Hand-over after the visit to the toy brand

The customer sells educational toys and has everything made under contract. For next season they want a programmable construction kit that builds a parrot robot with seven servos. Children from eight years up build it, program it from a phone, take it apart and build it again. First-year volume is 30,000 kits. Later they want other animals from the same parts.

What it must do:
- Walk, turn on the spot, beat both wings and nod. The wings must rise from hanging to level in half a second.
- Stand by itself with the power off, also on a board sloped at 10°.
- Run one hour on a charge at an average of 8 W. Their electronics platform works at 7.4 V.

Limits:
- Standing with wings down, at most 260 mm high, 180 mm wide and 170 mm from front to back, to fit their display shelf.
- At most 650 g.
- No tools for the child. No single joint may need more than 50 N to close or open.
- The owner must be able to change the battery without tools.
- It has to charge from the adapter they already stock: 9.6 V, 0.6 A, with a 3.5 × 1.3 mm plug.
- Dry indoor use. They specify -5 to 60 °C, because kits get left in cars.
- Toy safety to EN 71-1 and EN IEC 62115.

Money: they aim for 45 euros ex works, packed. They pay for the tooling themselves and will question every mould and every bought part that appears only once.

They have no fixed view on how the parts join, what they are made of or who makes them. They would like a proposal that shows how the legs walk, since their last walking toy fell over in the shop.

## Design

**Spending seven joints**

The head takes one joint and the wings two, which leaves two for each leg. The ankle has to roll sideways, to shift the weight onto one foot. The second joint could swing the leg forward at the hip or turn it about a vertical axis. With a swinging hip, gravity can fold the body forward once the power goes. A vertical hip axis carries no gravity torque, and it also turns the bird on the spot. With both soles flat, the two ankle axes are fixed points under a stiff body, so it cannot fold sideways either. I take vertical hips and rolling ankles. To step, both ankles roll about 25° the same way, which leans the body over one foot and lifts the other. Both hips then turn 18°, which swings the free side forward with the soles still parallel. The next step mirrors this.

The hips stand 24 mm each side of the middle. Soles 42 mm wide directly beneath them would leave 6 mm between the feet. With corners 39 mm ahead of the hip axis, a turn of one foot by about 10° would close that. So a skewed bracket sets each sole 15 mm outboard of its ankle. The same bracket, in its two hands, also serves the shoulders.

The largest steady load is at an ankle, on one leg. At the 650 g limit the weight is 6.4 N, and the ground can only push back inside the sole. Its outer edge lies 36 mm from the ankle axis, which gives 6.4 × 0.036 = 0.23 N m. Over the middle of the sole it is 6.4 × 0.015 = 0.10 N m. A wing asks far less: even 50 g at its farthest corner, 111 mm out, makes 0.05 N m.

**One servo, seven times**

A smaller servo would do for wings and head. But it would need a second set of case moulds, gears and board, and the cost aim speaks against that. One servo at 210,000 a year serves every joint.

The motor is a bought 12 × 10 mm brushed can, with 17,500 rpm and 3.2 mN m at stall. Four spur stages, 9:46, 13:36, 11:38 and 10:35, make 171:1. That gives 102 rpm, or about 600°/s. At 92% a mesh the stall torque is 0.0032 × 171 × 0.72 = 0.39 N m. I rate 0.12 N m as lasting, which covers standing over the middle of the sole; the outer edge is for moments only.

Stall torque on the last wheel, 7 mm in pitch radius, is 56 N at the teeth. On 2.2 mm of face at module 0.4, with a form factor of 0.3, that is 56 / (2.2 × 0.4 × 0.3) = 212 MPa. Acetal would fail, so the last gears are hardened steel. The first compound gear sees about 45 MPa at stall, where acetal yields at about 65 MPa. So it can be acetal, which is cheaper and quieter, if its teeth also last in a warm servo; that needs a life test. The compound pinions stand directly on their wheels, so a hob has no room to run out, and the output gear joins teeth, journals and a square in one piece. The steel gears are therefore moulded from metal powder. Three compound gears share two 1.5 mm pins, pressed into the case's deck and steadied by the cover. That cover is glass-filled PBT, as it also carries the output. The other two case sections are PC-ABS.

A second pivot on the far side of each joint would steady the link, but it would add bearings and stop a child from sliding the link on. I hang each link on the output alone. On one leg, with the centre of mass an estimated 11 mm ahead of the hips, the inner journal takes 6.4 × 24.8 / 9.8 = 16 N of weight, and up to 14 N from the teeth at stall. On 4 × 2.1 mm that is 3.6 MPa. The outer one, 6 × 2.1 mm, carries about 45 N from the teeth at stall and 10 N of weight, or 4.4 MPa. The plastics round them yield only at about 50 MPa or more, so plain moulded journals bear both loads, and no ball bearings are bought. Their wear is still to be measured.

**Two ways to join by hand**

The grid decides the size of everything. At 6 mm pitch the bird is 156 mm wide. At 8 mm the same layout would be 208 mm, over the limit. So it is 6 mm, with beams 5.8 mm square.

Shells and beams join by split pins in 3.8 mm holes. A pin's lip must give 0.3 mm a side on a leg about 3.4 mm long: 1.5 × 1.1 × 0.3 / 3.4² is about 4% strain. ABS would whiten and crack, so these pins are acetal. That stands about 6% once but only about 4% often, so the pins must be cycled, and their slits lengthened if the lips tire. Pins alone would let a servo work loose, as its torque would pull at a few lips. Servos, brackets and blocks therefore join by a 12 mm square plate on a 6 mm pillar, which slides into a T-slot. Small detents push the slot's lips aside by 0.25 mm. Slits beside the lips let them spring, and keep the strain in ABS under an estimated 1.5%. I estimate 15 N to close, 40 N to open, and 25 N for a pin.

The drive plate on each servo is the same square plate in glass-filled nylon, keyed on a 4 mm square and held by one M1.6 screw.

Nearly all other structural pieces are injection-moulded ABS. At this volume nothing else comes close in price, and it asks for draft and even walls. Straight and angled beams need only an open-and-shut mould. Blocks with T-slots need slides. To spare moulds, one cover pair serves ankles and shoulders in two colours, one bowed frame makes chest and beak, and one pair of pointed feathers makes wing tips and tail.

**Box, battery and wires**

An hour at 8 W needs 8 Wh. Two 1.2 Ah pouch cells in series hold 7.4 × 1.2 = 8.9 Wh. The pack goes into the front of a 60 × 36 × 66 mm control box. It enters tilted, drops two lugs into the floor, swings back onto six spring contacts, and is locked by two clear polycarbonate pins that also show the lamps beneath them. The adapter's jack faces down between the legs, 70 mm above the floor.

Flat three-core cables run from the box to each hip and on to its ankle, to each wing, and to the head. Slack loops cross the moving joints. A stalled servo draws up to 0.97 A, so a leg's first plug carries 1.9 A against its 3 A rating. Seven stalled servos draw 6.8 A, under the 7 A main fuse. So no fuse opens on a jammed motor, whose 8.4 × 0.97 = 8 W can burn a child. Each servo's board must therefore cut its motor off for a minute once it has drawn over 0.3 A for 2 s without the joint turning, which isn't in the model yet. That lets in 8 × 2 = 16 J, which warms 6 g of motor by about 6 K. The 0.12 N m that I rate as lasting needs only 0.26 A. A small switch box sits on the back.

The factory closes the servos, box, battery and switch box. The child slides the hips onto the box, adds the legs, builds the spine, shoulders and back, then the head, and ends with flanks, wings and chest. Everything snaps apart in reverse, and screws open the servos for repair.

**Check against the brief**

- Walking and turning: missed so far. The torque is there, with 0.39 N m at stall for 0.23 N m at the sole's edge. But with the centre of mass an estimated 70 mm above the ankles, a roll of 14° leaves it 24 cos 14° - 70 sin 14° = 6 mm inboard of the ankle axis, right at the sole's inner edge. The step therefore needs 25°, which puts it 70 sin 25° - 24 cos 25° = 8 mm outboard, and the foot to be lifted must first push off with its outer edge. Under an upright body that edge would end 36 sin 25° - 37 (1 - cos 25°) = 12 mm below the floor, so the body has to rise and lean as the ankles roll. How push-off, lean and hips follow each other has still to be worked out and tried. The model doesn't have that step: its movement rolls the ankles by only 14° and leaves the body upright. The feet meet from about 60° at a hip and 70° at an ankle if the other leg rests, so the main board's controller stops any command that would bring them together.
- Wings: met for angle. The right one rises to 108°, the left to 103°, as the neck bracket stands out on that side. Half a second asks for 180°/s on average, against 600°/s unloaded; to be timed.
- Nodding: met, but the head drops only 7° below level. It looks up much farther.
- Standing at 10°: met on my estimate. The soles reach 28 mm ahead of the centre of mass, which could lie 28 / tan 10° = 159 mm high before the bird tips. I estimate about 107 mm.
- Size: met, about 229 of 260 mm high over the head's cable loop, 156 of 180 mm wide, 144 of 170 mm deep.
- Mass: about 550 g estimated, 210 g of it servos; to be weighed.
- One hour at 8 W and 7.4 V: to be tested. New cells give 8.9 / 8 = 1.1 h on paper, and cold or ageing can eat that margin.
- No tools for the child: met, as pins, plates and plugs work by hand and the factory drives every screw.
- 50 N a joint: missed on my estimates where several pins work together. One slide joint needs 40 N at most, but a wing servo leaves two plates at once, which would take about 80 N. The detents on both twin adapters are therefore 0.19 mm high instead of 0.27. They push the lips aside by 0.17 mm instead of 0.25, on a ramp of 25° instead of 34°, which at a friction of 0.3 takes 0.74 of the pull. That makes 40 × 0.17 / 0.25 × 0.74 = 20 N a plate, and 40 N for the servo. A plate on four pins takes about 100 N if pushed on squarely, so the building instructions, still to be drawn up, must show it rocked on and off pin by pin, at about 25 N each.
- Programming from a phone: to be tested. The main board carries the controller and its radio.
- Battery change: to be tested. It needs no tool, but with four-hole angle beams on its inside the chest would leave only about 9 mm above the box to reach the two pins. Its inner angle beams are therefore the three-hole ones used in the back, which makes it 9 + 6 = 15 mm. Each pin must rise 6 mm to come out, so it is still to be tried whether fingers have room for that.
- Adapter: met for the plug; the charger on the main board is to be tested.
- -5 to 60 °C: to be tested, above all creep in the slot lips. Charging needs a narrower range, usually 0 to 45 °C, as lithium cells can catch fire beyond it. A thermistor on the pack's protection board holds the charger to that. It is read over one of the two spring pins that the poles leave free.
- EN 71-1 and EN IEC 62115: to be tested.
- Other animals: served by the common grid, and by side holes and slide plates on the box that the parrot leaves free.
- 45 euros: not costed. The single servo, plain journals and shared moulds serve it. Ten moulded pieces still appear only once: both halves of box, battery and switch box, the spine block, neck bracket, flat panel and three-hole beam. So do six bought parts: contact block, jack, foam pad, switch, switch-box screw and four-pole socket. Each must be justified or dropped before tooling is ordered.

Two weak spots remain. Each slide joint can rock about 0.2°, and four of them in a leg add up to 0.8°. And there is no slip clutch, so a child who forces a joint loads the gears directly. Both stay open: the step has to allow for the rocking, and the load from a forced joint must be worked out, with a clutch added if the gears can't bear it.

The lower detents, the motors' cut-off, the guard on the feet and the charger's limits must all be tested before release.

design.py (build123d, millimetres) builds the pieces and their assembly, and ends with product, the parts list, where each made piece names the folder of its shop programs. Part 1 of 3:

FILE: design.py
"""Seven-servo parrot, built from a pin-and-slide construction kit."""

import math
from collections import defaultdict
from functools import cache

from build123d import *


# ---------------------------------------------------------------- sizes
# The grid and its pin holes
P = 6  # hole pitch
GAP = 0.1  # every face stands this far inside its line of the grid
BEAM = P - 2 * GAP
HOLE, CBORE, CBORE_DEPTH = 3.8, 4.6, 0.9
TIGHT_HOLE = 3.66  # squeezes a split pin, so that a claw on one pin stays as it is set
LAND = P - CBORE_DEPTH  # where a pin's lip catches, from the mouth of the hole
THIN = P / 2  # length of a hole that takes a pin's short end
THIN_LAND = THIN - CBORE_DEPTH
CROSS_ARM = 1.5  # axle hole
WALL, EDGE_R = 1.2, 0.5
DRAFT, SLIDE_DRAFT = 1, 0.6

# Split pins
SHANK, COLLAR, LIP, LIP_WIDE, PIN_TIP, PIN_BORE, PIN_SLIT = 3.7, 4.4, 4.4, 2, 3.6, 2.0, 1.5
BEAD = 4.0  # holds the middle layer on a long pin, where the pin is stiff
COLLAR_HALF, SLIT_LENGTH = 0.8, 4
STUD_HEAD, STUD_H, HEAD_EDGE = 5.6, 2, 0.3
LOCK_FLANGE_H, LOCK_KNOB, LOCK_H, LOCK_SLIT = 1.6, 4.4, 3.6, 5  # the battery's pins

# Slide joint: a square plate on a pillar, and its T-slot
PLATE, PLATE_T, PILLAR, PILLAR_H, PLATE_BORE = 12, 1.8, 6, 2.5, 3.4
DETENT, DETENT_ROOT, DETENT_CREST, LIP_PLAY = 0.27, 0.7, 0.3, 0.02  # about 15 N on and 40 N off
TWIN_DETENT = 0.19  # on the twin adapters, as a wing servo leaves two plates at once: about 20 N off each
LIP_CREST, LIP_RAMP, LIP_ROUND = 1.2, 3, 1.2  # where a lip's crest and its lead-in end; the radius at its mouth
SPRING_X, SPRING_Y = (-3.7, 7.7), (4.4, 5.4)  # slits let the lips spring; long, and in every slot, to keep them under 1.5% strain
RELIEF_END, RELIEF = -4.6, 1  # frees the inner end of each lip
SEAT_FROM, SEAT_PLAY, SEAT_LEAD = 5.4, 0.02, 10  # the lands that hold a seated plate: inner edge, play a side, angle of their lead-in
WAY_LENGTH = 45
SOCKET = 3 * P - 2 * GAP  # square of a block that has a T-slot
BLOCK_SLIT, SEAT_SLIT_X, SIDE_SLIT_Z = (5, 1), -6.1, -3.3  # slits in a block's face and sides
SPACER_DEPTH, SPINE_DEPTH, END_DEPTH, DRIVE_DEPTH = 9, 12, 18, 9
BLOCK_RIM, MOUTH_WINDOW, MOUTH_WINDOW_Z = 1.5, (2.8, 1.2), -7  # a bracket's drive block is hollow behind, with windows beside its mouth
ADAPTER_H, ADAPTER_SPAN, ADAPTER_LENGTH = 9, 30, 42.4
CHANNEL = 17  # in the hole plate, under its slide plate
WINDOW = (2.8, 6.6)  # in a T-slot's back wall, behind the detents

# Feet, claws and covers
SOLE_W, SOLE_L, SOLE_T, SOLE_STEP, SOLE_RIM = 42, 78, 4, 1, 1.5
SOLE_CORNER = (2 * P, 5 * P)
SOLE_ROWS = {-4: 1, -3: 3, -2: 5, -1: 3, 0: 3, 1: 3, 2: 3, 3: 3}  # row: holes in it
SOLE_NOTCH = (4, 2.8)
LONG_CLAW = [(19, 2.2, 5.7), (28, 2.1, 5.2), (37, 1.7, 4.1), (45, 1.1, 2.6), (51, 0.7, 1.4)]  # x, half width, height
SHORT_CLAW = [(1, 2.2, 5.6), (7, 2.0, 4.7), (13, 1.3, 3.0), (18.5, 0.7, 1.4)]
CLAW_WEB, CLAW_EYE = 2.8, 3 * P
COVER_OUTLINE = [(-9, 9.5), (8, 9.5), (26, -9), (26, -21), (5, -21), (-9, -6)]
COVER_SEAMS = [[(11, 7), (11, -0.5), (20, -9.5), (27, -9.5)], [(-10, -6), (-3, -6), (5, -14.5), (5, -20)],
               [(9.5, -21.5), (11, -18), (21.5, -18), (23, -21.5)]]
COVER_T, COVER_SEAM, COVER_STEP = 1.5, (0.5, 0.3), (8, 2)

# Brackets; the servo's axis is their origin
CHEEK_OUTLINE = [(-9, 9), (8, 9), (25, -9), (25, -24), (6, -24), (-9, -6)]
DRIVE_FACE = 15.2  # from a servo's middle to the face of what slides onto its drive plate
CHEEK_FACE = DRIVE_FACE + THIN
SKEW, SKEW_DROP, BASE_TOP = 15, 27, -21  # the base's slot lies so far beside and under the axis
COVER_PINS = [(SKEW - P / 2, -2 * P), (SKEW + P / 2, -2 * P)]
BASE_NOSE = 4.5  # the base ends here in a blunt edge
HEEL_R = (2, 1)  # outside and inside, where the cheeks meet the base
NECK_DROP = 21

# Curved panels
PANEL_CROWN = 4.5  # the flat top of the section ends here
PANEL_EDGE = 2  # height of the shell's thin edge
PANEL_SCOOP, PANEL_COLLAR = 6.6, 8.8
CURVED = dict(wide=3, long=9, lug=4.5, rake=0)  # in pitches; rake in mm
TIP = dict(wide=3, long=7, lug=4.5, rake=12)
FLANK = dict(wide=5, long=11, lug=7.5, rake=21)
FLAT_WIDE, FLAT_LONG = 5, 7

# Servo: the output axis is z, the far end lies toward +x
SERVO_NEAR, SERVO_FAR, SERVO_HALF, SERVO_BODY, RAIL_HALF = -9, 27, 15, 10.5, 9
SERVO_MID = (SERVO_NEAR + SERVO_FAR) / 2
SERVO_ROWS = (0, 4 * P)  # pin holes in the back
ROOM_X, ROOM_HALF = (-7.7, 21.3), 9.3
SERVO_SCREWS = [(x, y) for x in (-6.3, 19.9) for y in (-7.9, 7.9)]
SPIGOT_H = 0.6
SERVO_BOSS, SERVO_SPIGOT, SERVO_SCREW, SERVO_SCREW_L, SERVO_SCREW_SEAT = 4.2, 3.0, 1.6, 27, 13.5
SERVO_LABEL = (17.5, 5.5, 11, 0.15)  # x, wide, long, deep: the sunk field on its back
SERVO_BOARD_T, MOTOR_D, MOTOR_FLATS, MOTOR_L, MOTOR_BOSS, MOTOR_SEAT = 0.8, 12, 10, 12.1, 3.5, 3.56  # N10 can
BOARD_TOP = -RAIL_HALF + SERVO_BOARD_T
DECK_UNDER = BOARD_TOP + MOTOR_L
DECK = DECK_UNDER + WALL
CEILING = 12.75
POT, POT_H, POT_SHAFT, POT_FLAT, POT_PLAY, POT_TOP = 9.6, 4.5, 2, 0.5, 0.02, 7.3
LOW_JOURNAL, TOP_JOURNAL, JOURNAL_FOOT, DRIVE_SQUARE, SQUARE_TOP, HORN_SEAT = 4, 6, 3, 4, 17.3, 18.1
GEAR_PIN, PIN_PRESS, PIN_BOSS, LEAD_IN = 1.5, 1.485, 3.2, 0.25  # pressed into the deck, and steadied by the cover
PIN_SEATS = (1.53, 1.6)  # in the cover: close on the long pin, which bears the last mesh, and easy on the short one
RUNNING, GEAR_BORE, END_FLOAT = 0.1, GEAR_PIN + 0.08, 0.15
GATE_AT, GATE_SINK = 3.4, (2.4, 0.3)  # under each compound gear
STAGES = [(0.25, 9, 46), (0.3, 13, 36), (0.3, 11, 38), (0.4, 10, 35)]  # module, pinion, wheel; 171:1, greased
SHIFT, BACKLASH, PRESSURE_ANGLE = 0.4, 0.03, 20
GEAR_LEVELS = [(5.25, 6.35, 8.55), (6.5, 8.4, 10.3), (8.65, 10.15, 12.6)]  # underside, top of wheel, top of pinion
OUTPUT_TEETH, MOTOR_PINION = (10.4, 12.6), (4.8, 6.35)
OUTPUT_RECESS = (10.4, 0.7)  # across and deep, under the output gear's web
DRIVE_SCREW, TAP_DEPTH, TAP_DRILL, TAP_DRILL_DEPTH = 1.6, 3.8, 1.25, 4.4  # M1.6
CLOSER = 0.04  # the gears float apart on their pins under load, so the pins stand this much closer
CENTRES = [m * (pinion + wheel) / 2 - CLOSER for m, pinion, wheel in STAGES]
PIN_A = Vector(CENTRES[3], 0).rotate(Axis.Z, -15)
PIN_B = PIN_A + Vector(CENTRES[1], 0).rotate(Axis.Z, 48)
GEAR_PINS = {"Long gear pin": (PIN_A, 2.3, 12), "Short gear pin": (PIN_B, 4.4, 8)}  # place, height of its foot, length
MOTOR_AT = Vector(PIN_A.X + math.sqrt(CENTRES[0] ** 2 - PIN_A.Y ** 2), 0)
SERVO_MOUTH, SOCKET_FRAME = 9.5, 11.3  # its two sockets, and the frames round them

# Sockets and plugs: low wire-to-board connectors, 2.0 pitch, 3 A a contact
PORT_PITCH, PORT_H, PORT_DEEP, PORT_CAVITY = 2, 3.7, 6, 3.5
PLUG_OUT, PLUG_RIDGE = 6, (1, 1.2)  # a plug's grip stands out past the servo's rail, with a ridge for a fingernail

# Control box: y = 0 is its front, z = 0 its bottom
BOX_W, BOX_D, BOX_H, BOX_SEAM, BOX_WALL, BOX_R = 60, 36, 66, 27, 1.5, 1.2
BAY_HALF, BAY_DEEP, BAY_FLOOR = 18.3, 20.4, 9.7
SCOOP, SCOOP_LENGTH = 2.2, 20  # for a finger, in the edges of bay and battery
TOP_SINK = (23, 8.5, 2.6, 11, 0.5)  # x, y, wide, long, deep
TOP_WINDOW = (23.5, 7.4, 1.6, 8.8, 1)  # opens each sink's floor into the slit beneath it, so that no skin is left between them
BOX_GROUPS = [(63, 57), (39, 33), (15, 9, 3)]  # heights of the pin holes in each side
BOX_COLUMNS = (3, 9)
BOX_PLATES = (-4 * P, 0, 4 * P)
BOX_UPPER, BOX_LOWER, BOX_UNDER = 57, 9, 12  # slide plates: two rows behind, one beneath
STEP_HALF, STEP_Z, LOCK_Y = 11, BOX_H - THIN, 23.7
BOX_SCREWS = [(x, z) for x in (-12, 12) for z in (5.5, BOX_UPPER)]
BOX_BOSS, BOX_SCREW, BOX_SCREW_L, BOX_SCREW_SEAT = 5, 2.2, 8, 29.8
MAIN_BOARD_T, MAIN_HALF, MAIN_Z, BOX_MOUTH = 1.2, 28.1, (1.8, 60), 28.6
PORTS = {"right wing": (1, 48.7, 3), "head": (1, 39.6, 3), "right hip": (1, 30.5, 3), "switch": (1, 22.1, 2),  # side, height, poles
         "left wing": (-1, 50.7, 3), "left hip": (-1, 30.5, 3), "sensor": (-1, 40.6, 4)}  # left side
CONTACTS_Z, CONTACT_BLOCK, CONTACT_PITCH = 53, (9, 8), 2.54
BATTERY_CONTACTS = [(i * CONTACT_PITCH, j * CONTACT_PITCH / 2) for i in (-1, 0, 1) for j in (1, -1)]
JACK, JACK_X = (5, 5, 11.5), 0  # DC jack 3.5 x 1.3, beneath the box and between the legs, 70 clear of the floor
MAIN_HOLE, SWITCH_HOLE = 2.7, 1.9  # in the boards, for their screws

# Battery, in the box's coordinates
BATTERY_HALF, BATTERY_SEAM, BATTERY_D, BATTERY_Z = 18.1, 13, 20.2, (9.9, 65.9)
LUGS_X, LUG = (-7.5, 7.5), (4, 1.4, 1.5)  # wide, thick, long; they drop into the bay's floor
CELL, CELL_Z = (30, 7, 48), 12  # 703048 pouch cells
GUARD_BOARD, GUARD_Z, GUARD_Y = (33.2, 17, 1), 54, 17.9  # the protection board: size, middle, inner face
GUARD_RIB, GUARD_RIB_X, GUARD_RESTS, GUARD_KEY = 1.2, (15.3, 16.7), (47.5, 59.5), 53.5  # ribs beside the cells bear it, and one keys it
WELD_RIDGE, WELD_MELT = (0.35, 0.4), 0.06  # high and wide, on the lid's rim; the layer into which it melts
CELL_TABS, TAB_Z = (-8, 0, 8), 60.5  # where the cells' negative, middle and positive tabs meet that board

# Switch box: its two pin holes lie on the x axis
SWITCH_W, SWITCH_Y, SWITCH_H, SWITCH_SEAM = 24, (-12, 3.2), 12, 6.2
SWITCH_BOARD, SWITCH_SCREW_SEAT, SWITCH_AT, SWITCH_TRAVEL = (18, 12.1, 0.8), 4.3, -6.5, 2
SWITCH_BODY, SWITCH_MOUTH = (9, 3.6, 3.5), -10.9

# The bird
HIP_X, SHOULDER_X = 4 * P, ADAPTER_SPAN / 2 + 3 * P
HIP_Y, SPINE_Y = BOX_D + SERVO_HALF, BOX_D + SPINE_DEPTH / 2
ANKLE_Z = SOLE_T + P + SKEW_DROP
HIP_Z = ANKLE_Z + SERVO_FAR + DRIVE_FACE
BOX_Z = HIP_Z - BOX_LOWER
LINK_Z = BOX_Z + BOX_UPPER
SHOULDER_Z = BOX_Z + BOX_H + ADAPTER_H + SERVO_HALF
HEAD_Z = SHOULDER_Z + SERVO_HALF + ADAPTER_H + NECK_DROP
SPACERS = 3
BACK_Y = BOX_D + SPACERS * SPACER_DEPTH + END_DEPTH

X, Y, Z = Vector(1, 0, 0), Vector(0, 1, 0), Vector(0, 0, 1)
UP = (Align.CENTER, Align.CENTER, Align.MIN)
DOWN = (Align.CENTER, Align.CENTER, Align.MAX)
CUT = Mode.SUBTRACT


# ---------------------------------------------------------------- features that many pieces share
def frame(origin=(0, 0, 0), x=None, z=Z):
    """A place, by its origin and the directions of its x and z axes."""
    return Plane(origin, x_dir=x or (Y if abs(z.X) > 0.5 else X), z_dir=z).location


def lean(depth, angle=SLIDE_DRAFT):
    return depth * math.tan(math.radians(angle))


def brick(x, y, z):
    """A block between the two values of each coordinate."""
    (x0, x1), (y0, y1), (z0, z1) = sorted(x), sorted(y), sorted(z)
    return Solid.make_box(x1 - x0, y1 - y0, z1 - z0, Plane((x0, y0, z0)))


def drafted(place, wide, high, deep, radius=0.0, draft=DRAFT):
    """A block that stands on the place and narrows along its z."""
    with BuildPart() as block:
        with BuildSketch(Plane(place)):
            RectangleRounded(wide, high, radius) if radius else Rectangle(wide, high)
        extrude(amount=deep, taper=draft)
    return block.part


def peg(place, diameter, length, draft=0.0):
    """A round boss or hole that stands on the place and narrows along its z."""
    if draft:
        return Solid.make_cone(diameter / 2, diameter / 2 - lean(length, draft), length, Plane(place))
    return Solid.make_cylinder(diameter / 2, length, Plane(place))


@cache
def pin_hole(length=P, far_bore=True, bore=HOLE):
    """Runs down from its mouth at z = 0. The counterbores take a pin's collar and lip; with only one, the hole is drafted."""
    with BuildPart() as hole:
        if far_bore:
            Cylinder(bore / 2, length, align=DOWN)
            Cylinder(CBORE / 2, CBORE_DEPTH, align=DOWN)
            with Locations((0, 0, -length)):
                Cylinder(CBORE / 2, CBORE_DEPTH, align=UP)
        else:
            add(peg(frame(z=-Z), bore + 2 * lean(min(length, LAND)), length, SLIDE_DRAFT))
            add(peg(frame(z=-Z), CBORE, CBORE_DEPTH, DRAFT))
    return hole.part


@cache
def slide_plate(foot=GAP, detents=4, detent=DETENT):
    """The male half of the slide joint, standing on z = 0."""
    with BuildPart() as male:
        with BuildSketch(Plane.XY.offset(-foot)):
            Rectangle(PILLAR, PILLAR)
            with PolarLocations(PILLAR / 2, detents):
                Polygon((0, -DETENT_ROOT), (detent, -DETENT_CREST), (detent, DETENT_CREST), (0, DETENT_ROOT), align=None)
        extrude(amount=PILLAR_H + foot)
        with BuildSketch(Plane.XY.offset(PILLAR_H)):
            RectangleRounded(PLATE, PLATE, 1)
        extrude(amount=PLATE_T)
    return male.part


@cache
def parted_slide_plate(foot):
    """For a mould that opens along its y: the plate is drafted both ways from its middle, but for the two edges on which it seats."""
    middle = (0, 0, PILLAR_H + PLATE_T / 2)
    taper = [drafted(frame(middle, X, way), PLATE, PLATE_T, PLATE / 2, draft=SLIDE_DRAFT) for way in (-Y, Y)]
    pillar = brick((-PILLAR / 2 - DETENT, PILLAR / 2 + DETENT), (-PILLAR / 2 - DETENT, PILLAR / 2 + DETENT), (-foot, PILLAR_H))
    edges = [brick((s * SPRING_Y[1], s * PLATE), (-PLATE, PLATE), (0, P)) for s in (-1, 1)]
    with BuildPart() as male:
        add([*taper, *edges, pillar, brick((-PILLAR / 2, PILLAR / 2), (-PILLAR / 2, PILLAR / 2), (0, middle[2]))])
        add(slide_plate(foot), mode=Mode.INTERSECT)
    return male.part


@cache
def plate_way():
    """The wide part of a T-slot: under the face z = 0, seated at the origin, open toward +x.
    It is drafted, but for lands round both edges of the seated plate, which leave it 0.2 degrees to rock."""
    length = WAY_LENGTH + PLATE / 2 + GAP
    grown, middle = 2 * (GAP + lean(length)), -PILLAR_H - PLATE_T / 2
    mouth, run_in = frame((WAY_LENGTH, 0, middle), Y, -X), WAY_LENGTH - PLATE / 2
    flared = 2 * (SEAT_PLAY + lean(run_in, SEAT_LEAD))
    with BuildPart() as way:
        with Locations((0, 0, middle)):
            Box(2 * PLATE, PLATE + 2 * SEAT_PLAY, PLATE_T + 2 * SEAT_PLAY)
        add(drafted(mouth, PLATE + flared, PLATE_T + flared, run_in, draft=SEAT_LEAD))
        add(brick((-PLATE, WAY_LENGTH), (-SEAT_FROM, SEAT_FROM), (0, -P)))
        add(drafted(mouth, PLATE + grown, PLATE_T + grown, length, draft=SLIDE_DRAFT), mode=Mode.INTERSECT)
    return way.part


@cache
def pillar_way(mouth=SOCKET / 2):
    """The narrow part of a T-slot. Its lips close on the pillar, a notch in each takes a detent, and they are rounded at the mouth."""
    tight = PILLAR / 2 + LIP_PLAY
    free = tight + DETENT
    back, turn = -free - GAP, RELIEF_END + RELIEF / 2
    with BuildPart() as way:
        with BuildSketch(Plane.XY.offset(0.5)):
            with BuildLine():
                Polyline((back, 0), (back, tight - RELIEF), (turn, tight - RELIEF))
                ThreePointArc((turn, tight - RELIEF), (RELIEF_END, tight - RELIEF / 2), (turn, tight))
                Polyline((turn, tight), (-DETENT_ROOT - GAP, tight), (-DETENT_CREST - GAP, free), (DETENT_CREST + GAP, free),
                         (DETENT_ROOT + GAP, tight), (LIP_CREST, tight), (LIP_RAMP, free), (mouth - LIP_ROUND, free))
                entry = CenterArc((mouth - LIP_ROUND, free + LIP_ROUND), LIP_ROUND, 270, 60)
                flare = PolarLine(entry @ 1, 0.6, 60)
                Polyline(flare @ 1, (WAY_LENGTH, (flare @ 1).Y + lean(WAY_LENGTH)), (WAY_LENGTH, 0))
                mirror(about=Plane.XZ)
            make_face()
        extrude(amount=-0.5 - PILLAR_H)
    return way.part


@cache
def spring_slits(depth=PILLAR_H):
    """They leave the edge of each lip as a beam, which a detent pushes aside by 0.25."""
    with BuildPart() as slits:
        with BuildSketch():
            with Locations(*[(sum(SPRING_X) / 2, s * sum(SPRING_Y) / 2) for s in (-1, 1)]):
                SlotOverall(SPRING_X[1] - SPRING_X[0], SPRING_Y[1] - SPRING_Y[0])
        extrude(amount=-depth)
    return slits.part


@cache
def t_slot(mouth=SOCKET / 2):
    return plate_way() + pillar_way(mouth) + spring_slits()


@cache
def lip_holes(depth=THIN):
    """A hole through each lip of a T-slot. It ends at the slit, and leaves the spring whole"""
    with BuildPart() as holes:
        with Locations((0, -P, 0), (0, P, 0)):
            Cylinder(HOLE / 2, depth, align=DOWN)
        Box(P, sum(SPRING_Y), depth, align=DOWN, mode=CUT)
    return holes.part


def seat_slit():
    """In a block's face, behind the seat."""
    long, wide = BLOCK_SLIT
    return brick((SEAT_SLIT_X - wide / 2, SEAT_SLIT_X + wide / 2), (-long / 2, long / 2), (0, -PILLAR_H))


def side_slit(side, reach=SOCKET / 2):
    """Through a block's side, into the T-slot."""
    long, wide = BLOCK_SLIT
    return brick((-long / 2, long / 2), (side * PLATE / 2, side * reach), (SIDE_SLIT_Z - wide / 2, SIDE_SLIT_Z + wide / 2))


def slotted_face(depth, radius=3):
    """A square block under z = 0, drafted both ways from its middle."""
    middle = (0, 0, -depth / 2)
    return drafted(frame(middle), SOCKET, SOCKET, depth / 2 - GAP, radius) + drafted(frame(middle, X, -Z), SOCKET, SOCKET, depth / 2 - GAP, radius)


# ---------------------------------------------------------------- pins
def pin_end(layers, bore=PIN_BORE):
    """Radius and height along one end of a pin, from the collar to the tip. The lip has a ramp on both sides: about 25 N in and out."""
    side = [(COLLAR / 2, COLLAR_HALF), (SHANK / 2, COLLAR_HALF)]
    if layers > 1:
        side += [(SHANK / 2, LAND), (BEAD / 2 + 0.02, LAND + 0.5), (BEAD / 2 + 0.02, P), (SHANK / 2, P + COLLAR_HALF)]
    tip, rise = layers * P, (LIP - SHANK) / 2 + 0.02
    catch = tip - CBORE_DEPTH - (HOLE - SHANK) / 2
    return side + [(SHANK / 2, catch), (SHANK / 2 + rise, catch + rise), (PIN_TIP / 2, tip), (bore / 2, tip)]


def split_pin(profile, ends, slit=SLIT_LENGTH):
    """Turns the profile about z, slits each end (given in layers, signed) and trims its lips to narrow crescents, which pass the hole when squeezed."""
    with BuildPart() as pin:
        with BuildSketch(Plane.XZ):
            Polygon(*profile, align=None)
        revolve(axis=Axis.Z)
        for layers in ends:
            with BuildSketch(Plane.XZ):
                with Locations((0, layers * P)):
                    SlotOverall(2 * slit - (0.6 if layers == 2 else 0), PIN_SLIT, rotation=90)
                if layers == 2:
                    with Locations((0, P - 1.6)):
                        SlotOverall(P + 0.4, PIN_SLIT, rotation=90)
            extrude(amount=P, both=True, mode=CUT)
            for across, end in [(LIP, layers * P)] + ([(BEAD, P + 1)] if layers == 2 else []):
                start = math.copysign(1, layers)
                with BuildSketch(mode=Mode.PRIVATE) as kept:
                    SlotOverall(across, SHANK + 0.06)
                    Rectangle(P, LIP_WIDE, mode=Mode.INTERSECT)
                    Circle(SHANK / 2 + 0.03)
                with BuildSketch(Plane.XY.offset(start)):
                    Rectangle(P, P)
                    add(kept.sketch, mode=CUT)
                extrude(amount=end - start, mode=CUT)
    return pin.part


def flipped(side):
    return [(r, -z) for r, z in side[::-1]]


def make_pin():
    return split_pin(flipped(pin_end(1)) + pin_end(1), (-1, 1))


def make_short_pin():
    return split_pin(flipped(pin_end(0.5)) + pin_end(1), (-0.5, 1))


def make_long_pin():
    return split_pin(flipped(pin_end(1)) + pin_end(2), (-1, 2))


def make_stud():
    head = [(PIN_BORE / 2, STUD_H - WALL), (0, STUD_H - WALL), (0, STUD_H), (STUD_HEAD / 2 - HEAD_EDGE, STUD_H), (STUD_HEAD / 2, STUD_H - HEAD_EDGE),
            (STUD_HEAD / 2, 0), (COLLAR / 2, 0)]
    return split_pin(head[::-1] + flipped(pin_end(1)), (-1,))


def make_battery_pin():
    """Clear and solid: it locks the battery, and leads the light of the lamp beneath it up to its knob."""
    head = [(0, LOCK_H), (LOCK_KNOB / 2 - HEAD_EDGE, LOCK_H), (LOCK_KNOB / 2, LOCK_H - HEAD_EDGE), (LOCK_KNOB / 2, LOCK_FLANGE_H),
            (STUD_HEAD / 2, LOCK_FLANGE_H - HEAD_EDGE), (STUD_HEAD / 2, 0), (COLLAR / 2, 0)]
    return split_pin(head[::-1] + flipped(pin_end(1, 0)), (-1,), LOCK_SLIT)


def cross(across, arm):
    with BuildSketch() as section:
        Rectangle(across, arm)
        Rectangle(arm, across)
        Circle(across / 2, mode=Mode.INTERSECT)
    return section.sketch


def make_axle_pin():
    collar = [(PIN_BORE / 2, -COLLAR_HALF), (0, -COLLAR_HALF), (0, 0), (COLLAR / 2, 0)]
    with BuildPart() as pin:
        add(split_pin(collar[::-1] + flipped(pin_end(1)), (-1,)))
        extrude(cross(SHANK, CROSS_ARM - GAP), amount=P - GAP)
        chamfer(pin.edges().group_by(Axis.Z)[-1].filter_by(GeomType.CIRCLE), 0.4)
    return pin.part


# ---------------------------------------------------------------- beams and frames
def bar(holes):
    """The outline of a beam along x, its first hole at the origin."""
    with BuildSketch() as outline:
        with Locations(((holes - 1) * P / 2, 0)):
            SlotCenterToCenter((holes - 1) * P, BEAM)
    return outline.sketch


def make_beam(holes):
    with BuildPart() as beam:
        extrude(bar(holes), amount=BEAM / 2, both=True)
        with Locations(*[(k * P, 0, P / 2) for k in range(holes)]):
            add(pin_hole(), mode=CUT)
    return beam.part


def make_angle_beam(holes):
    """The long leg lies along x; one more hole stands beside the first."""
    with BuildPart() as beam:
        extrude(bar(holes), amount=BEAM / 2, both=True)
        extrude(bar(2).rotate(Axis.Z, 90), amount=BEAM / 2, both=True)
        fillet(beam.edges().filter_by(Axis.Z).sort_by_distance((BEAM / 2, BEAM / 2, 0))[0], 0.5)
        with Locations((0, P, P / 2), *[(k * P, 0, P / 2) for k in range(holes)]):
            add(pin_hole(), mode=CUT)
    return beam.part


def make_cross_beam():
    """Two holes along z, then two along y."""
    with BuildPart() as beam:
        add(brick((0, 3 * P), (-BEAM / 2, BEAM / 2), (-BEAM / 2, BEAM / 2)))
        Cylinder(BEAM / 2, BEAM)
        with Locations(frame((3 * P, 0, 0), X, Y)):
            Cylinder(BEAM / 2, BEAM)
        with Locations((0, 0, P / 2), (P, 0, P / 2), *[frame((k * P, P / 2, 0), X, Y) for k in (2, 3)]):
            add(pin_hole(), mode=CUT)
    return beam.part


def make_corner_beam():
    """A foot along x with three holes along z, and a leg along z with two holes along x."""
    h = BEAM / 2
    with BuildPart() as beam:
        with BuildSketch(Plane.XZ) as side:
            Polygon((-h, -h), (3 * P, -h), (3 * P, h), (h, h), (h, 2 * P), (-h, 2 * P), align=None)
            fillet(side.vertices().sort_by_distance((-h, -h, 0))[0], h)
        extrude(amount=h, both=True)
        with Locations((3 * P, 0, 0), frame((0, 0, 2 * P), Y, X)):
            Cylinder(h, BEAM)
        with Locations(*[(k * P, 0, P / 2) for k in (1, 2, 3)], *[frame((P / 2, 0, k * P), Y, X) for k in (1, 2)]):
            add(pin_hole(), mode=CUT)
    return beam.part


def make_quarter_frame():
    """Five holes along x, three along y, a bow between their ends; the corner holes take axles."""
    h, middle = BEAM / 2, 1
    with BuildPart() as bow:
        with BuildSketch():
            with BuildLine():
                arc = EllipticalCenterArc((middle, 0), 4 * P + h - middle, 2 * P + h, start_angle=0, arc_size=90)
                Line(arc @ 1, (0, 2 * P + h))
                CenterArc((0, 2 * P), h, 90, 90)
                Line((-h, 2 * P), (-h, 0))
                CenterArc((0, 0), h, 180, 90)
                Line((0, -h), (4 * P, -h))
                CenterArc((4 * P, 0), h, 270, 90)
            make_face()
        extrude(amount=h, both=True)
        with BuildSketch():
            with Locations((middle, 0)):
                Ellipse(20.5, 2 * P)
            with Locations((h, h)):
                Rectangle(4 * P, 2 * P, align=Align.MIN, mode=Mode.INTERSECT)
        extrude(amount=h, both=True, mode=CUT)
        with Locations((0, P, P / 2), *[(k * P, 0, P / 2) for k in (1, 2, 3)]):
            add(pin_hole(), mode=CUT)
        with BuildSketch():
            with Locations((0, 0), (4 * P, 0), (0, 2 * P)):
                add(cross(HOLE, CROSS_ARM))
        extrude(amount=h, both=True, mode=CUT)
    return bow.part


# ---------------------------------------------------------------- blocks with slide joints
def make_hole_plate():
    """Five holes by five under z = 0, with a slide plate on top."""
    side = 5 * P - 2 * GAP
    with BuildPart() as plate:
        add([drafted(frame((0, 0, -P / 2), X, way), side, side, BEAM / 2, BEAM / 2, SLIDE_DRAFT) for way in (-Z, Z)])
        add(brick((-side, side), (-CHANNEL / 2, CHANNEL / 2), (0, -CBORE_DEPTH)), mode=CUT)  # takes the pins' lips under the slide plate
        with Locations(*[(i * P, j * P) for i in range(-2, 3) for j in (-2, 2)]):
            add(pin_hole(), mode=CUT)
        with Locations(*[frame((i * P, j * P, -P), X, -Z) for i in range(-2, 3) for j in (-1, 0, 1) if i or j]):
            add(pin_hole(P, False), mode=CUT)
        add(slide_plate(CBORE_DEPTH))
        add([peg(frame((0, 0, -CBORE_DEPTH + way.Z * P), X, -way), PLATE_BORE, P, DRAFT) for way in (-Z, Z)], mode=CUT)
    return plate.part


def spacer_pocket():
    return drafted(frame((WAY_LENGTH / 2, 0, -6.6), Y, -X), 12, 2.0, WAY_LENGTH / 2 + 7, draft=SLIDE_DRAFT)


def make_spacer_block():
    """A T-slot in front, a slide plate behind."""
    behind = frame((0, 0, -SPACER_DEPTH), X, -Z)
    with BuildPart() as block:
        add(slotted_face(SPACER_DEPTH))
        add([t_slot(), lip_holes(), seat_slit(), side_slit(-1), side_slit(1), spacer_pocket()], mode=CUT)
        add(behind * slide_plate())
        add(peg(behind * frame((0, 0, PILLAR_H + PLATE_T), X, -Z), PLATE_BORE, PILLAR_H + PLATE_T, DRAFT), mode=CUT)
    return block.part


SPINE_PLATE = frame((-1.5 * P, 0, -SPINE_DEPTH / 2), Y, -X)


def spine_pocket():
    return drafted(frame((0, 0, -SPINE_DEPTH)), SOCKET - 3, SOCKET - 3, SPINE_DEPTH / 2 - GAP, 1.5)


def make_spine_block():
    """A T-slot in front, a slide plate on the side opposite its mouth."""
    with BuildPart() as block:
        add(slotted_face(SPINE_DEPTH))
        add(SPINE_PLATE * parted_slide_plate(0.3))
        add([t_slot(), lip_holes(), seat_slit(), side_slit(-1), side_slit(1), spine_pocket()], mode=CUT)
    return block.part


END_TOP_HOLES = [frame((-1.5 * P, 0, -END_DEPTH + d), Y, -X) for d in (P / 2, 1.5 * P)]
END_REAR_HOLES = [frame((i * P, j * P, -END_DEPTH), X, -Z) for i in (0, 1) for j in (-1, 0, 1) if j]


def end_windows():
    """Open from the rear; the lips of the pins in the top holes catch in them."""
    mouth = frame((-1.5 * P + LAND + 0.55, 0, -END_DEPTH))
    return [drafted(mouth, 1.25, 5, P, draft=SLIDE_DRAFT), drafted(mouth, 1.25, 2, 2 * P, draft=SLIDE_DRAFT)]


def end_pocket(side):
    return drafted(frame((4, side * 1.5 * P, -9.4), X, -side * Y), 15.8, 7, 1.5 * P - 0.6, draft=SLIDE_DRAFT)


def make_end_block():
    """A T-slot in front, pin holes behind and on top; the pins' lips catch in the pockets at its sides."""
    with BuildPart() as block:
        with BuildSketch(Plane.XY.offset(-GAP)):
            RectangleRounded(SOCKET, SOCKET, BEAM / 2)
        extrude(amount=-END_DEPTH + 2 * GAP)
        add([t_slot(), lip_holes(), *end_windows()], mode=CUT)
        add([end_pocket(-1), end_pocket(1)], mode=CUT)
        with Locations(*END_TOP_HOLES, *END_REAR_HOLES):
            add(pin_hole(P, False), mode=CUT)
    return block.part


ADAPTER_SLOT = frame((0, 0, ADAPTER_H), Y, Z)


def make_twin_adapter():
    """Two slide plates beneath, a T-slot on top."""
    with BuildPart() as adapter:
        add(drafted(frame((0, 0, THIN), X, -Z), ADAPTER_LENGTH, SOCKET, THIN - GAP, 4))
        add(drafted(frame((0, 0, THIN)), SOCKET - 0.4, SOCKET - 0.4, ADAPTER_H - THIN - GAP, 4))
        add([ADAPTER_SLOT * t_slot(SOCKET / 2 - 0.2), drafted(frame(), 13, 13, THIN, 2)], mode=CUT)
        for s in (-1, 1):
            add(frame((s * ADAPTER_SPAN / 2, 0, 0), X, -Z) * slide_plate(detent=TWIN_DETENT))
            add(peg(frame((s * ADAPTER_SPAN / 2, 0, -PILLAR_H - PLATE_T)), PLATE_BORE, P, DRAFT), mode=CUT)
    return adapter.part


# ---------------------------------------------------------------- brackets and covers
def wedge(plane, faces, floor, length, radius=0):
    """The drafted room between two cheeks: faces are their distances from the middle, at the axis' height."""
    top = 30
    with BuildPart() as room:
        with BuildSketch(plane) as section:
            Polygon((faces[0] - lean(floor), floor), (faces[1] + lean(floor), floor), (faces[1] + lean(top), top), (faces[0] - lean(top), top), align=None)
            if radius:
                fillet(section.vertices().group_by(Axis.Y)[0], radius)
        extrude(amount=length)
    return room.part


SKEW_DRIVE = frame((0, DRIVE_FACE, 0), Z, -Y)
SKEW_BASE = frame((SKEW, 0, -SKEW_DROP), -X, -Z)
SKEW_FRONT_HOLES = [frame((u, -CHEEK_FACE, v), X, -Y) for u, v in [(0, 0), (P, 0), (-P, 0), (0, P), (0, -P), *COVER_PINS]]
SKEW_REAR_HOLES = [frame((u, CHEEK_FACE, v), X, Y) for u, v in COVER_PINS]
SKEW_WINDOWS, NECK_WINDOWS = (-2.2, 2.2), (-4.7, 0, 4.7)


def drive_block():
    """The block round a bracket's inward T-slot, in the slot's coordinates."""
    with BuildPart() as block:
        with BuildSketch(Plane.XY.offset(-GAP)):
            RectangleRounded(SOCKET, SOCKET, 3)
        extrude(amount=2 * GAP - DRIVE_DEPTH)
    return block.part


@cache
def drive_hollow():
    """Where a T-slot faces inward, its notches, slits and holes are formed from behind, out of a pocket."""
    side = SOCKET - 2 * BLOCK_RIM
    with BuildPart() as hollow:
        add(drafted(frame((0, 0, -DRIVE_DEPTH)), side, side, DRIVE_DEPTH - P + GAP, 1.5))
        add(brick((-WINDOW[0] / 2, WINDOW[0] / 2), (-WINDOW[1] / 2, WINDOW[1] / 2), (-PILLAR_H - PLATE_T, -P)))
        add([spring_slits(DRIVE_DEPTH), lip_holes(DRIVE_DEPTH)])
    return hollow.part


def mouth_windows(places, reach=SOCKET / 2):
    long, wide = MOUTH_WINDOW
    return Part() + [brick((SOCKET / 2 - BLOCK_RIM - 0.2, reach), (y - long / 2, y + long / 2), (MOUTH_WINDOW_Z - wide / 2, MOUTH_WINDOW_Z + wide / 2)) for y in places]


def skew_room():
    """The cheeks are thinned where pins catch behind them."""
    thin = CHEEK_FACE - THIN_LAND + 0.15
    return (wedge(Plane.YZ.offset(-30), (-thin, DRIVE_FACE + GAP), BASE_TOP, 80, HEEL_R[1])
            + wedge(Plane.YZ.offset(1.5 * P + 0.3), (-thin, thin), BASE_TOP, 40, HEEL_R[1]))


def make_skew_bracket():
    with BuildPart() as bracket:
        with BuildSketch(Plane.XZ) as cheek:
            Polygon(*CHEEK_OUTLINE[::-1], align=None)
            fillet([v for v in cheek.vertices() if v.Y > BASE_TOP], 3)
        extrude(amount=CHEEK_FACE - GAP, both=True)
        fillet(bracket.edges().group_by(Axis.Y)[0] + bracket.edges().group_by(Axis.Y)[-1], EDGE_R)
        with BuildSketch(Plane.YZ):  # the heels
            with Locations((0, THIN - SKEW_DROP)):
                Rectangle(2 * CHEEK_FACE, HEEL_R[0], align=(Align.CENTER, Align.MIN))
                RectangleRounded(2 * (CHEEK_FACE - GAP), P, HEEL_R[0], align=(Align.CENTER, Align.MIN), mode=CUT)
        extrude(amount=5 * P, both=True, mode=CUT)
        add(SKEW_DRIVE * drive_block())
        add(skew_room(), mode=CUT)
        add(brick((0, BASE_NOSE), (WALL - SERVO_HALF, SERVO_HALF - WALL), (BASE_TOP + 1, -SKEW_DROP)), mode=CUT)
        with BuildSketch(Plane.XY.offset(-SKEW_DROP + GAP)):
            with Locations((SKEW + 0.5, 0)):
                RectangleRounded(SOCKET + 0.6, SOCKET, 3)
        extrude(amount=THIN - GAP)
        with BuildSketch(Plane.XY.offset(BASE_TOP)):  # stiffening frame on the base
            with Locations((SKEW - 0.5, 0)):
                RectangleRounded(SOCKET + 1, 2 * P + 2, 2)
                with GridLocations(8.6, 0, 2, 1):
                    RectangleRounded(7, 11, 0.8, mode=CUT)
        extrude(amount=2.4)
        add([SKEW_DRIVE * cut for cut in (t_slot(), drive_hollow(), mouth_windows(SKEW_WINDOWS), side_slit(1, 2 * P))], mode=CUT)
        add([SKEW_BASE * cut for cut in (t_slot(SOCKET / 2 - 0.2), lip_holes(), seat_slit())], mode=CUT)
        with Locations(*SKEW_FRONT_HOLES, *SKEW_REAR_HOLES):
            add(pin_hole(THIN, False), mode=CUT)
    return bracket.part


def other_hand(piece, plane):
    with BuildPart() as twin:
        add(piece)
        mirror(about=plane, mode=Mode.REPLACE)
    return twin.part


def make_left_skew_bracket():
    return other_hand(make_skew_bracket(), Plane.YZ)


NECK_DRIVE = frame((-DRIVE_FACE, 0, 0), -Y, X)
NECK_RIGHT_HOLES = [frame((CHEEK_FACE, y, z), Y, X) for z, ys in [(P, [0]), (0, [-P, 0, P]), (-P, [0]), (-2 * P, [-P, 0, P])] for y in ys]
NECK_LEFT_HOLES = [frame((-CHEEK_FACE, y, -2 * P), Y, -X) for y in (-P, 0, P)]


def neck_room():
    return wedge(Plane.XZ.offset(-30), (-DRIVE_FACE - GAP, DRIVE_FACE + GAP), THIN - NECK_DROP, 60)


def make_neck_bracket():
    half = CHEEK_FACE - GAP
    with BuildPart() as bracket:
        add(brick((-half, half), (-SOCKET / 2, SOCKET / 2), (GAP - NECK_DROP, SOCKET / 2)))
        fillet(bracket.edges().filter_by(Axis.X).group_by(Axis.Z)[-1], 3)
        chamfer(bracket.edges().filter_by(Axis.Y).group_by(Axis.Z)[0], 1.5)
        add(NECK_DRIVE * drive_block())
        add([neck_room(), *[NECK_DRIVE * cut for cut in (t_slot(), drive_hollow(), mouth_windows(NECK_WINDOWS))]], mode=CUT)
        with Locations(*NECK_RIGHT_HOLES, *NECK_LEFT_HOLES):
            add(pin_hole(THIN + 0.2, False), mode=CUT)
        add(frame((0, 0, -NECK_DROP), X, -Z) * slide_plate())
        add(peg(frame((0, 0, -NECK_DROP - PILLAR_H - PLATE_T)), PLATE_BORE, P, DRAFT), mode=CUT)
    return bracket.part


def make_cover():
    """Its boss stands on the cheek at z = 0, and holds the plate one pitch away."""
    boss_at = (SKEW, COVER_PINS[0][1])
    with BuildPart() as cover:
        with BuildSketch(Plane.XY.offset(P)) as plate:
            Polygon(*COVER_OUTLINE[::-1], align=None)
            fillet(plate.vertices().group_by(Axis.Y)[-1], 3.5)
            fillet([v for v in plate.vertices() if v.Y < -5], 0.8)
        extrude(amount=COVER_T)
        with BuildSketch(Plane.XY.offset(P)):
            with Locations(boss_at):
                SlotCenterToCenter(P, COVER_STEP[0])
        extrude(amount=-COVER_STEP[1])
        with BuildSketch(Plane.XY.offset(P - COVER_STEP[1])):
            with Locations(boss_at):
                SlotCenterToCenter(P, BEAM + 0.2)
        extrude(amount=-(P - COVER_STEP[1] - GAP), taper=DRAFT)
        with BuildSketch(Plane.XY.offset(LAND)):
            with Locations(boss_at):
                SlotCenterToCenter(P, CBORE + 0.4)
        extrude(amount=THIN, mode=CUT)
        with Locations(*[frame((u, v, 0), X, -Z) for u, v in COVER_PINS]):
            add(pin_hole(P, False), mode=CUT)
        for seam in COVER_SEAMS:
            with BuildSketch(Plane.XY.offset(P + COVER_T)):
                with BuildLine():
                    Polyline(*seam)
                    offset(amount=COVER_SEAM[0] / 2)
                make_face()
            extrude(amount=-COVER_SEAM[1], mode=CUT)
    return cover.part


def make_left_cover():
    return other_hand(make_cover(), Plane.YZ)


# ---------------------------------------------------------------- feet and claws
SOLE_HOLES = [(k * P, row * P) for row, n in SOLE_ROWS.items() for k in range(-(n // 2), n // 2 + 1)]
CLAW_HOLES = [(i * SOLE_CORNER[0], j * SOLE_CORNER[1]) for i in (-1, 1) for j in (-1, 1)]


def make_sole():
    inner_w, inner_l = SOLE_W - 2 * SOLE_RIM, SOLE_L - 2 * SOLE_RIM
    with BuildPart() as sole:
        with BuildSketch():
            RectangleRounded(SOLE_W, SOLE_L, 4)
        extrude(amount=SOLE_T - SOLE_STEP)
        with BuildSketch(Plane.XY.offset(SOLE_T - SOLE_STEP)):
            RectangleRounded(SOLE_W - 2 * SOLE_STEP, SOLE_L - 2 * SOLE_STEP, 3)
        extrude(amount=SOLE_STEP)
        with BuildSketch():  # ribbed underside
            RectangleRounded(inner_w, inner_l, 2.5)
            with GridLocations(3 * P, 0, 2, 1):
                Rectangle(WALL, inner_l, mode=CUT)
            with GridLocations(0, 3 * P, 1, 4):
                Rectangle(inner_w, WALL, mode=CUT)
        extrude(amount=SOLE_T - THIN_LAND, mode=CUT)
        with Locations(*[(x, y, SOLE_T) for x, y in SOLE_HOLES]):
            add(pin_hole(THIN, False), mode=CUT)
        with Locations(*[(x, y, SOLE_T) for x, y in CLAW_HOLES]):
            add(pin_hole(THIN, False, TIGHT_HOLE), mode=CUT)
        with BuildSketch(Plane.XY.offset(SOLE_T)):
            with GridLocations(3 * P + 1, SOLE_L - 2 * SOLE_STEP - SOLE_NOTCH[1], 2, 2):
                Rectangle(*SOLE_NOTCH)
            with GridLocations(SOLE_W - 2 * SOLE_STEP - SOLE_NOTCH[1], 8 * P, 2, 2):
                Rectangle(*SOLE_NOTCH, rotation=90)
        extrude(amount=-THIN_LAND, mode=CUT)
    return sole.part


def talon(rows):
    """A blade along x with a flat underside and a back that falls to the point."""
    with BuildPart() as blade:
        for x, half, high in rows:
            with BuildSketch(Plane.YZ.offset(x)):
                with BuildLine():
                    foot = -BEAM / 2
                    Spline((half, foot), (0.8 * half, foot + 0.65 * high), (0, foot + high), (-0.8 * half, foot + 0.65 * high), (-half, foot))
                    Line((-half, foot), (half, foot))
                make_face()
        loft()
    return blade.part


def make_long_claw():
    with BuildPart() as claw:
        extrude(bar(2), amount=BEAM / 2, both=True)
        add(brick((P, CLAW_EYE), (-CLAW_WEB / 2, CLAW_WEB / 2), (-BEAM / 2, BEAM / 2 - 0.2)))
        add(talon(LONG_CLAW))
        with Locations(frame((CLAW_EYE, 0, 0.05), X, Y)):
            Cylinder(BEAM / 2 - 0.02, BEAM)
        with Locations((0, 0, P / 2), (P, 0, P / 2), frame((CLAW_EYE, P / 2, 0), X, Y)):
            add(pin_hole(), mode=CUT)
    return claw.part


def make_short_claw():
    with BuildPart() as claw:
        Cylinder(BEAM / 2, BEAM)
        add(talon(SHORT_CLAW))
        with Locations((0, 0, P / 2)):
            add(pin_hole(bore=TIGHT_HOLE), mode=CUT)
    return claw.part


# ---------------------------------------------------------------- panels
# A panel's x runs from its tall edge to its thin edge, y along it from the top, z outward.
def panel_section(wide, inset=0.0, floor=GAP):
    """The quarter-round section, or the room inside it. Its bow touches the flat crown and the last hole's round."""
    top, last, h = 2 * P - GAP, (wide - 0.5) * P, BEAM / 2
    run, rise = last - PANEL_CROWN, top - P / 2
    radius = (run ** 2 + rise ** 2 - h ** 2) / (2 * (rise - h))
    turn = math.degrees(math.asin(run / (radius - h)))
    left = GAP if not inset else -P
    with BuildSketch(Plane.XZ) as section:
        with BuildLine():
            bow = CenterArc((PANEL_CROWN, top - radius), radius - inset, 90, -turn)
            edge = CenterArc((last, P / 2), h - inset, 90 - turn, turn - 90)
            Polyline(edge @ 1, (last + h - inset, floor), (left, floor), (left, top - inset), bow @ 0)
        make_face()
    return section.sketch


def panel_holes(wide):
    return [((k + 0.5) * P, P / 2) for k in range(wide)] + [(P / 2, 1.5 * P)]


def panel_ends(long, rake):
    """Where the end blocks stand, and the way into the panel."""
    return [(0, 1)] if rake else [(0, 1), (long * P, -1)]


def panel_scoops(wide, long, rake):
    return [((wide - 0.5) * P, y + way * 1.5 * P) for y, way in panel_ends(long, rake)]


def panel_void(wide):
    """Cores out an end block between its holes and its bow."""
    return [(6.9, 6.6), (11.4, 6.6), (11.4, 8.6), (6.9, 10.4)] if wide == 3 else [(6.9, 6.6), (21.5, 6.6), (21.5, 7.4), (14, 9.5), (6.9, 10.6)]


def lip_relief(place):
    """A notch in the shell, open to the inside, for the lip of the pin that enters at the place."""
    with BuildPart() as notch:
        with BuildSketch(Plane(place).offset(-LAND)):
            with Locations((-P, 0)):
                SlotCenterToCenter(2 * P, CBORE)
        extrude(amount=-1)
    return notch.part


def panel(wide, long, lug, rake):
    length, width = long * P, wide * P
    outside = extrude(panel_section(wide), amount=length, dir=Y)
    end_holes = [frame((u, y, w), Z, -way * Y) for y, way in panel_ends(long, rake) for u, w in panel_holes(wide)]
    lug_holes = [frame((0, (lug + k) * P, 1.5 * P), Z, -X) for k in (-1, 0, 1)]
    with BuildPart() as shell:
        add(outside)
        extrude(panel_section(wide, WALL, -P), amount=length, dir=Y, mode=CUT)
        add(brick((0, width), (0, length), (0, PANEL_EDGE)), mode=CUT)
        for y, way in panel_ends(long, rake):  # end blocks
            with BuildSketch(Plane.YZ):
                Polygon((y, 0), (y + way * (LAND - lean(1.5 * P)), 0), (y + way * (LAND + lean(P / 2)), 2 * P), (y, 2 * P), align=None)
            add(extrude(amount=width, dir=X, mode=Mode.PRIVATE) & outside)
        with BuildSketch(Plane.YZ):  # the lug along the tall edge
            with Locations((lug * P, 1.5 * P)):
                SlotCenterToCenter(2 * P, BEAM)
                Trapezoid(2 * P + BEAM + 0.2, P / 2, 88, align=(Align.CENTER, Align.MAX), rotation=180)
        add(extrude(amount=P, mode=Mode.PRIVATE) & outside & drafted(frame((0, length / 2, 2 * P), X, -Z), 2 * (LAND + lean(P / 2)), length, 2 * P, draft=SLIDE_DRAFT))
        for x, y in panel_scoops(wide, long, rake):  # a hole through the thin edge, at the foot of a scoop
            add(peg(frame((x, y, 2 * P), X, -Z), PANEL_COLLAR, P + WALL, DRAFT) & outside)
            add(peg(frame((x, y, P - GAP), X, -Z), BEAM + 0.1, BEAM, DRAFT))
            add(peg(frame((x, y, 2 * P), X, -Z), PANEL_SCOOP, P + GAP, DRAFT), mode=CUT)
            with Locations((x, y, P)):
                add(pin_hole(), mode=CUT)
        with Locations(*end_holes, *lug_holes):
            add(pin_hole(P, False), mode=CUT)
        add([lip_relief(place) for place in end_holes + lug_holes], mode=CUT)
        for y, way in panel_ends(long, rake):
            with BuildSketch(Plane.XZ.offset(-y)) as void:
                Polygon(*panel_void(wide), align=None)
                fillet(void.vertices(), 0.3)
            extrude(amount=-way * (LAND - WALL), mode=CUT)
        with BuildSketch():  # plan: square ends, or a raked tip
            Polygon((0, GAP), (width + 1, GAP), (width + 1, length - GAP - rake), (P / 2, length - GAP), (0, length - GAP), align=None)
        extrude(amount=2 * P, mode=Mode.INTERSECT)
    return shell.part


def make_curved_panel():
    return panel(**CURVED)


def make_tip_feather():
    return panel(**TIP)


def make_left_tip_feather():
    return other_hand(make_tip_feather(), Plane.XZ)


def make_flank_feather():
    return panel(**FLANK)


def make_left_flank_feather():
    return other_hand(make_flank_feather(), Plane.XZ)


FLAT_BOSSES = [(i * 2 * P, j * 2 * P) for i in (-1, 1) for j in (-1, 1)]
FLAT_END_HOLES = [frame((k * P, s * FLAT_LONG * P / 2, 0), Z, s * Y) for s in (-1, 1) for k in range(-2, 3)]
FLAT_SIDE_HOLES = [frame((s * FLAT_WIDE * P / 2, k * P, 0), Z, s * X) for s in (-1, 1) for k in (-1, 0, 1)]


def make_flat_panel():
    """A skin on the +z side, with bars of holes at both ends and both sides."""
    width, length, h = FLAT_WIDE * P, FLAT_LONG * P, BEAM / 2
    with BuildPart() as flat:
        Box(width - 2 * GAP, length - 2 * GAP, BEAM)
        fillet(flat.edges().filter_by(Axis.Y), h - 0.4)
        grown = 2 * lean(h)
        add(drafted(frame((0, 0, -h)), width - 2 * LAND + grown, length - 2 * LAND + grown, BEAM - WALL, draft=SLIDE_DRAFT), mode=CUT)
        near, far = 1.5 * P - GAP, length / 2 - LAND  # the gaps between the side bars and the end bars
        for s in (-1, 1):
            add(drafted(frame((0, s * (near + far) / 2, -h)), width + 1, far - near + grown, h, draft=SLIDE_DRAFT), mode=CUT)
        add([peg(frame((x, y, h), X, -Z), BEAM - 0.02, BEAM, SLIDE_DRAFT) for x, y in FLAT_BOSSES])
        with Locations(*FLAT_END_HOLES, *FLAT_SIDE_HOLES):
            add(pin_hole(P, False), mode=CUT)
        add([lip_relief(place) for place in FLAT_END_HOLES + FLAT_SIDE_HOLES], mode=CUT)
        with Locations(*[(x, y, P / 2) for x, y in FLAT_BOSSES]):
            add(pin_hole(), mode=CUT)
    return flat.part


# ---------------------------------------------------------------- servo
RAIL_SLOTS = [frame((SERVO_MID + way * 1.5 * P, s * SERVO_HALF, 0), way * X, s * Y) for s in (-1, 1) for way in (-1, 1)]
END_SLOT, END_MOUTH = frame((SERVO_FAR, 0, 0), Z, X), SERVO_HALF - GAP
SERVO_LENGTH = SERVO_FAR - SERVO_NEAR - 2 * GAP
THRUST_TOP = GEAR_LEVELS[1][0] - 0.05
SPIGOTS = [SERVO_SCREWS[0], SERVO_SCREWS[3]]  # two of the screw bosses locate the covers


def servo_room(z, way, deep, far=ROOM_X[1]):
    """The room behind the mouth of a case section at height z, between its four screw bosses."""
    grown = 2 * lean(deep)
    with BuildPart() as room:
        add(drafted(frame(((ROOM_X[0] + far) / 2, 0, z), X, way * Z), far - ROOM_X[0] + grown, 2 * ROOM_HALF + grown, deep, 1.6, SLIDE_DRAFT))
        for x, y in SERVO_SCREWS:
            add(peg(frame((x, y, z + way * deep), X, -way * Z), SERVO_BOSS, deep, SLIDE_DRAFT), mode=CUT)
    return room.part


def rail_holes(s):
    """Four pin holes in a rail."""
    with BuildPart() as holes:
        with Locations(*[frame((SERVO_MID + i * P / 2, s * SERVO_HALF, j * P), X, s * Y) for i in (-1, 1) for j in (-1, 1)]):
            add(pin_hole(PILLAR_H + PLATE_T, False))
    return holes.part


def led_hole(place, diameter, deep, lead_in=LEAD_IN):
    """A hole along the z of its place, with a chamfer at its mouth."""
    return peg(place, diameter, deep) + peg(place, diameter + 2 * lead_in, lead_in, 45)

def pin_boss():
    """Under the deck, round the long gear pin. The motor's flat lies against it, and so the motor cannot turn."""
    _, foot, _ = GEAR_PINS["Long gear pin"]
    flat = MOTOR_AT.X - MOTOR_FLATS / 2 - 0.03
    return peg(frame(PIN_A + DECK_UNDER * Z, X, -Z), PIN_BOSS, DECK_UNDER - foot + 0.8, DRAFT) - brick((flat, SERVO_FAR), (-P, P), (0, DECK_UNDER))


def thrust_boss():
    """The second gear stands on it, above the motor's pinion and the first wheel, for which it is cut back."""
    module, _, teeth = STAGES[0]
    return peg(frame(PIN_B + DECK * Z), PIN_BOSS, THRUST_TOP - DECK, DRAFT) - peg(frame(PIN_A + DECK * Z), module * (teeth + 2 - 2 * SHIFT) + 0.3, P)


def make_servo_middle():
    with BuildPart() as case:
        with BuildSketch():
            with Locations((SERVO_MID, 0)):
                RectangleRounded(SERVO_LENGTH, 2 * (SERVO_HALF - GAP), 1.5)
        extrude(amount=RAIL_HALF, both=True)
        add([slot * t_slot() for slot in RAIL_SLOTS] + [END_SLOT * t_slot(END_MOUTH)], mode=CUT)
        add([rail_holes(-1), rail_holes(1)], mode=CUT)
        add([servo_room(-RAIL_HALF, 1, RAIL_HALF + DECK_UNDER), servo_room(RAIL_HALF, -1, RAIL_HALF - DECK)], mode=CUT)
        add(peg(frame((0, 0, DECK_UNDER), X, -Z), LOW_JOURNAL + 2 * WALL, DECK_UNDER - JOURNAL_FOOT))
        add(drafted(frame((ROOM_X[0], 0, DECK_UNDER), X, -Z), 2.2, 1.2, MOTOR_L - 0.05, draft=SLIDE_DRAFT))  # holds the board down
        add([pin_boss(), thrust_boss()])
        for at, d in [((0, 0), LOW_JOURNAL + RUNNING), (MOTOR_AT, MOTOR_SEAT)]:
            add(peg(frame(at), d, DECK), mode=CUT)
        for (at, foot, _), mouth in zip(GEAR_PINS.values(), (DECK, THRUST_TOP)):
            add(led_hole(frame(at + mouth * Z, X, -Z), PIN_PRESS, mouth - foot, 0.15), mode=CUT)
        for x, y in SERVO_SCREWS:
            for way in (-1, 1):
                add(peg(frame((x, y, way * RAIL_HALF), X, -way * Z), SERVO_SCREW + 0.4, RAIL_HALF, SLIDE_DRAFT), mode=CUT)
                if (x, y) in SPIGOTS:
                    add(peg(frame((x, y, way * RAIL_HALF), X, -way * Z), SERVO_SPIGOT + GAP, SPIGOT_H + GAP), mode=CUT)
    return case.part


def servo_cap(way):
    """The outside of a cover of the servo, with the spigots that locate it."""
    with BuildPart() as cap:
        add(drafted(frame((SERVO_MID, 0, way * RAIL_HALF), X, way * Z), SERVO_LENGTH, 2 * SERVO_BODY + 0.2, SERVO_HALF - GAP - RAIL_HALF, 1.5, SLIDE_DRAFT))
        fillet(cap.edges().group_by(Axis.Z)[-1 if way > 0 else 0], EDGE_R)
        for x, y in SPIGOTS:
            add(peg(frame((x, y, way * RAIL_HALF), X, -way * Z), SERVO_SPIGOT, SPIGOT_H, 4))
    return cap.part


def make_servo_gear_cover():
    with BuildPart() as cover:
        add(servo_cap(1))
        add([servo_room(RAIL_HALF, 1, CEILING - RAIL_HALF), END_SLOT * t_slot(END_MOUTH)], mode=CUT)
        over_second = GEAR_LEVELS[1][2] + END_FLOAT
        add(peg(frame(PIN_B + CEILING * Z, X, -Z), PIN_BOSS, CEILING - over_second, DRAFT))
        add(led_hole(frame(CEILING * Z), TOP_JOURNAL + RUNNING, THIN), mode=CUT)
        for (at, foot, length), mouth, seat in zip(GEAR_PINS.values(), (CEILING, over_second), PIN_SEATS):
            add(led_hole(frame(at + mouth * Z), seat, foot + length + GAP - mouth), mode=CUT)
        for x, y in SERVO_SCREWS:
            add([peg(frame((x, y, RAIL_HALF - 1)), SERVO_SCREW + 0.3, P, SLIDE_DRAFT), peg(frame((x, y, SERVO_SCREW_SEAT)), 3.2, THIN)], mode=CUT)
    return cover.part


def port_width(poles):
    return (poles - 1) * PORT_PITCH + 3.6


def socket_notches():
    half = port_width(3) / 2 + GAP
    return [brick((SERVO_MID - half, SERVO_MID + half), (s * ROOM_HALF - s, s * SERVO_HALF), (-RAIL_HALF, -RAIL_HALF - PORT_H - GAP)) for s in (-1, 1)]
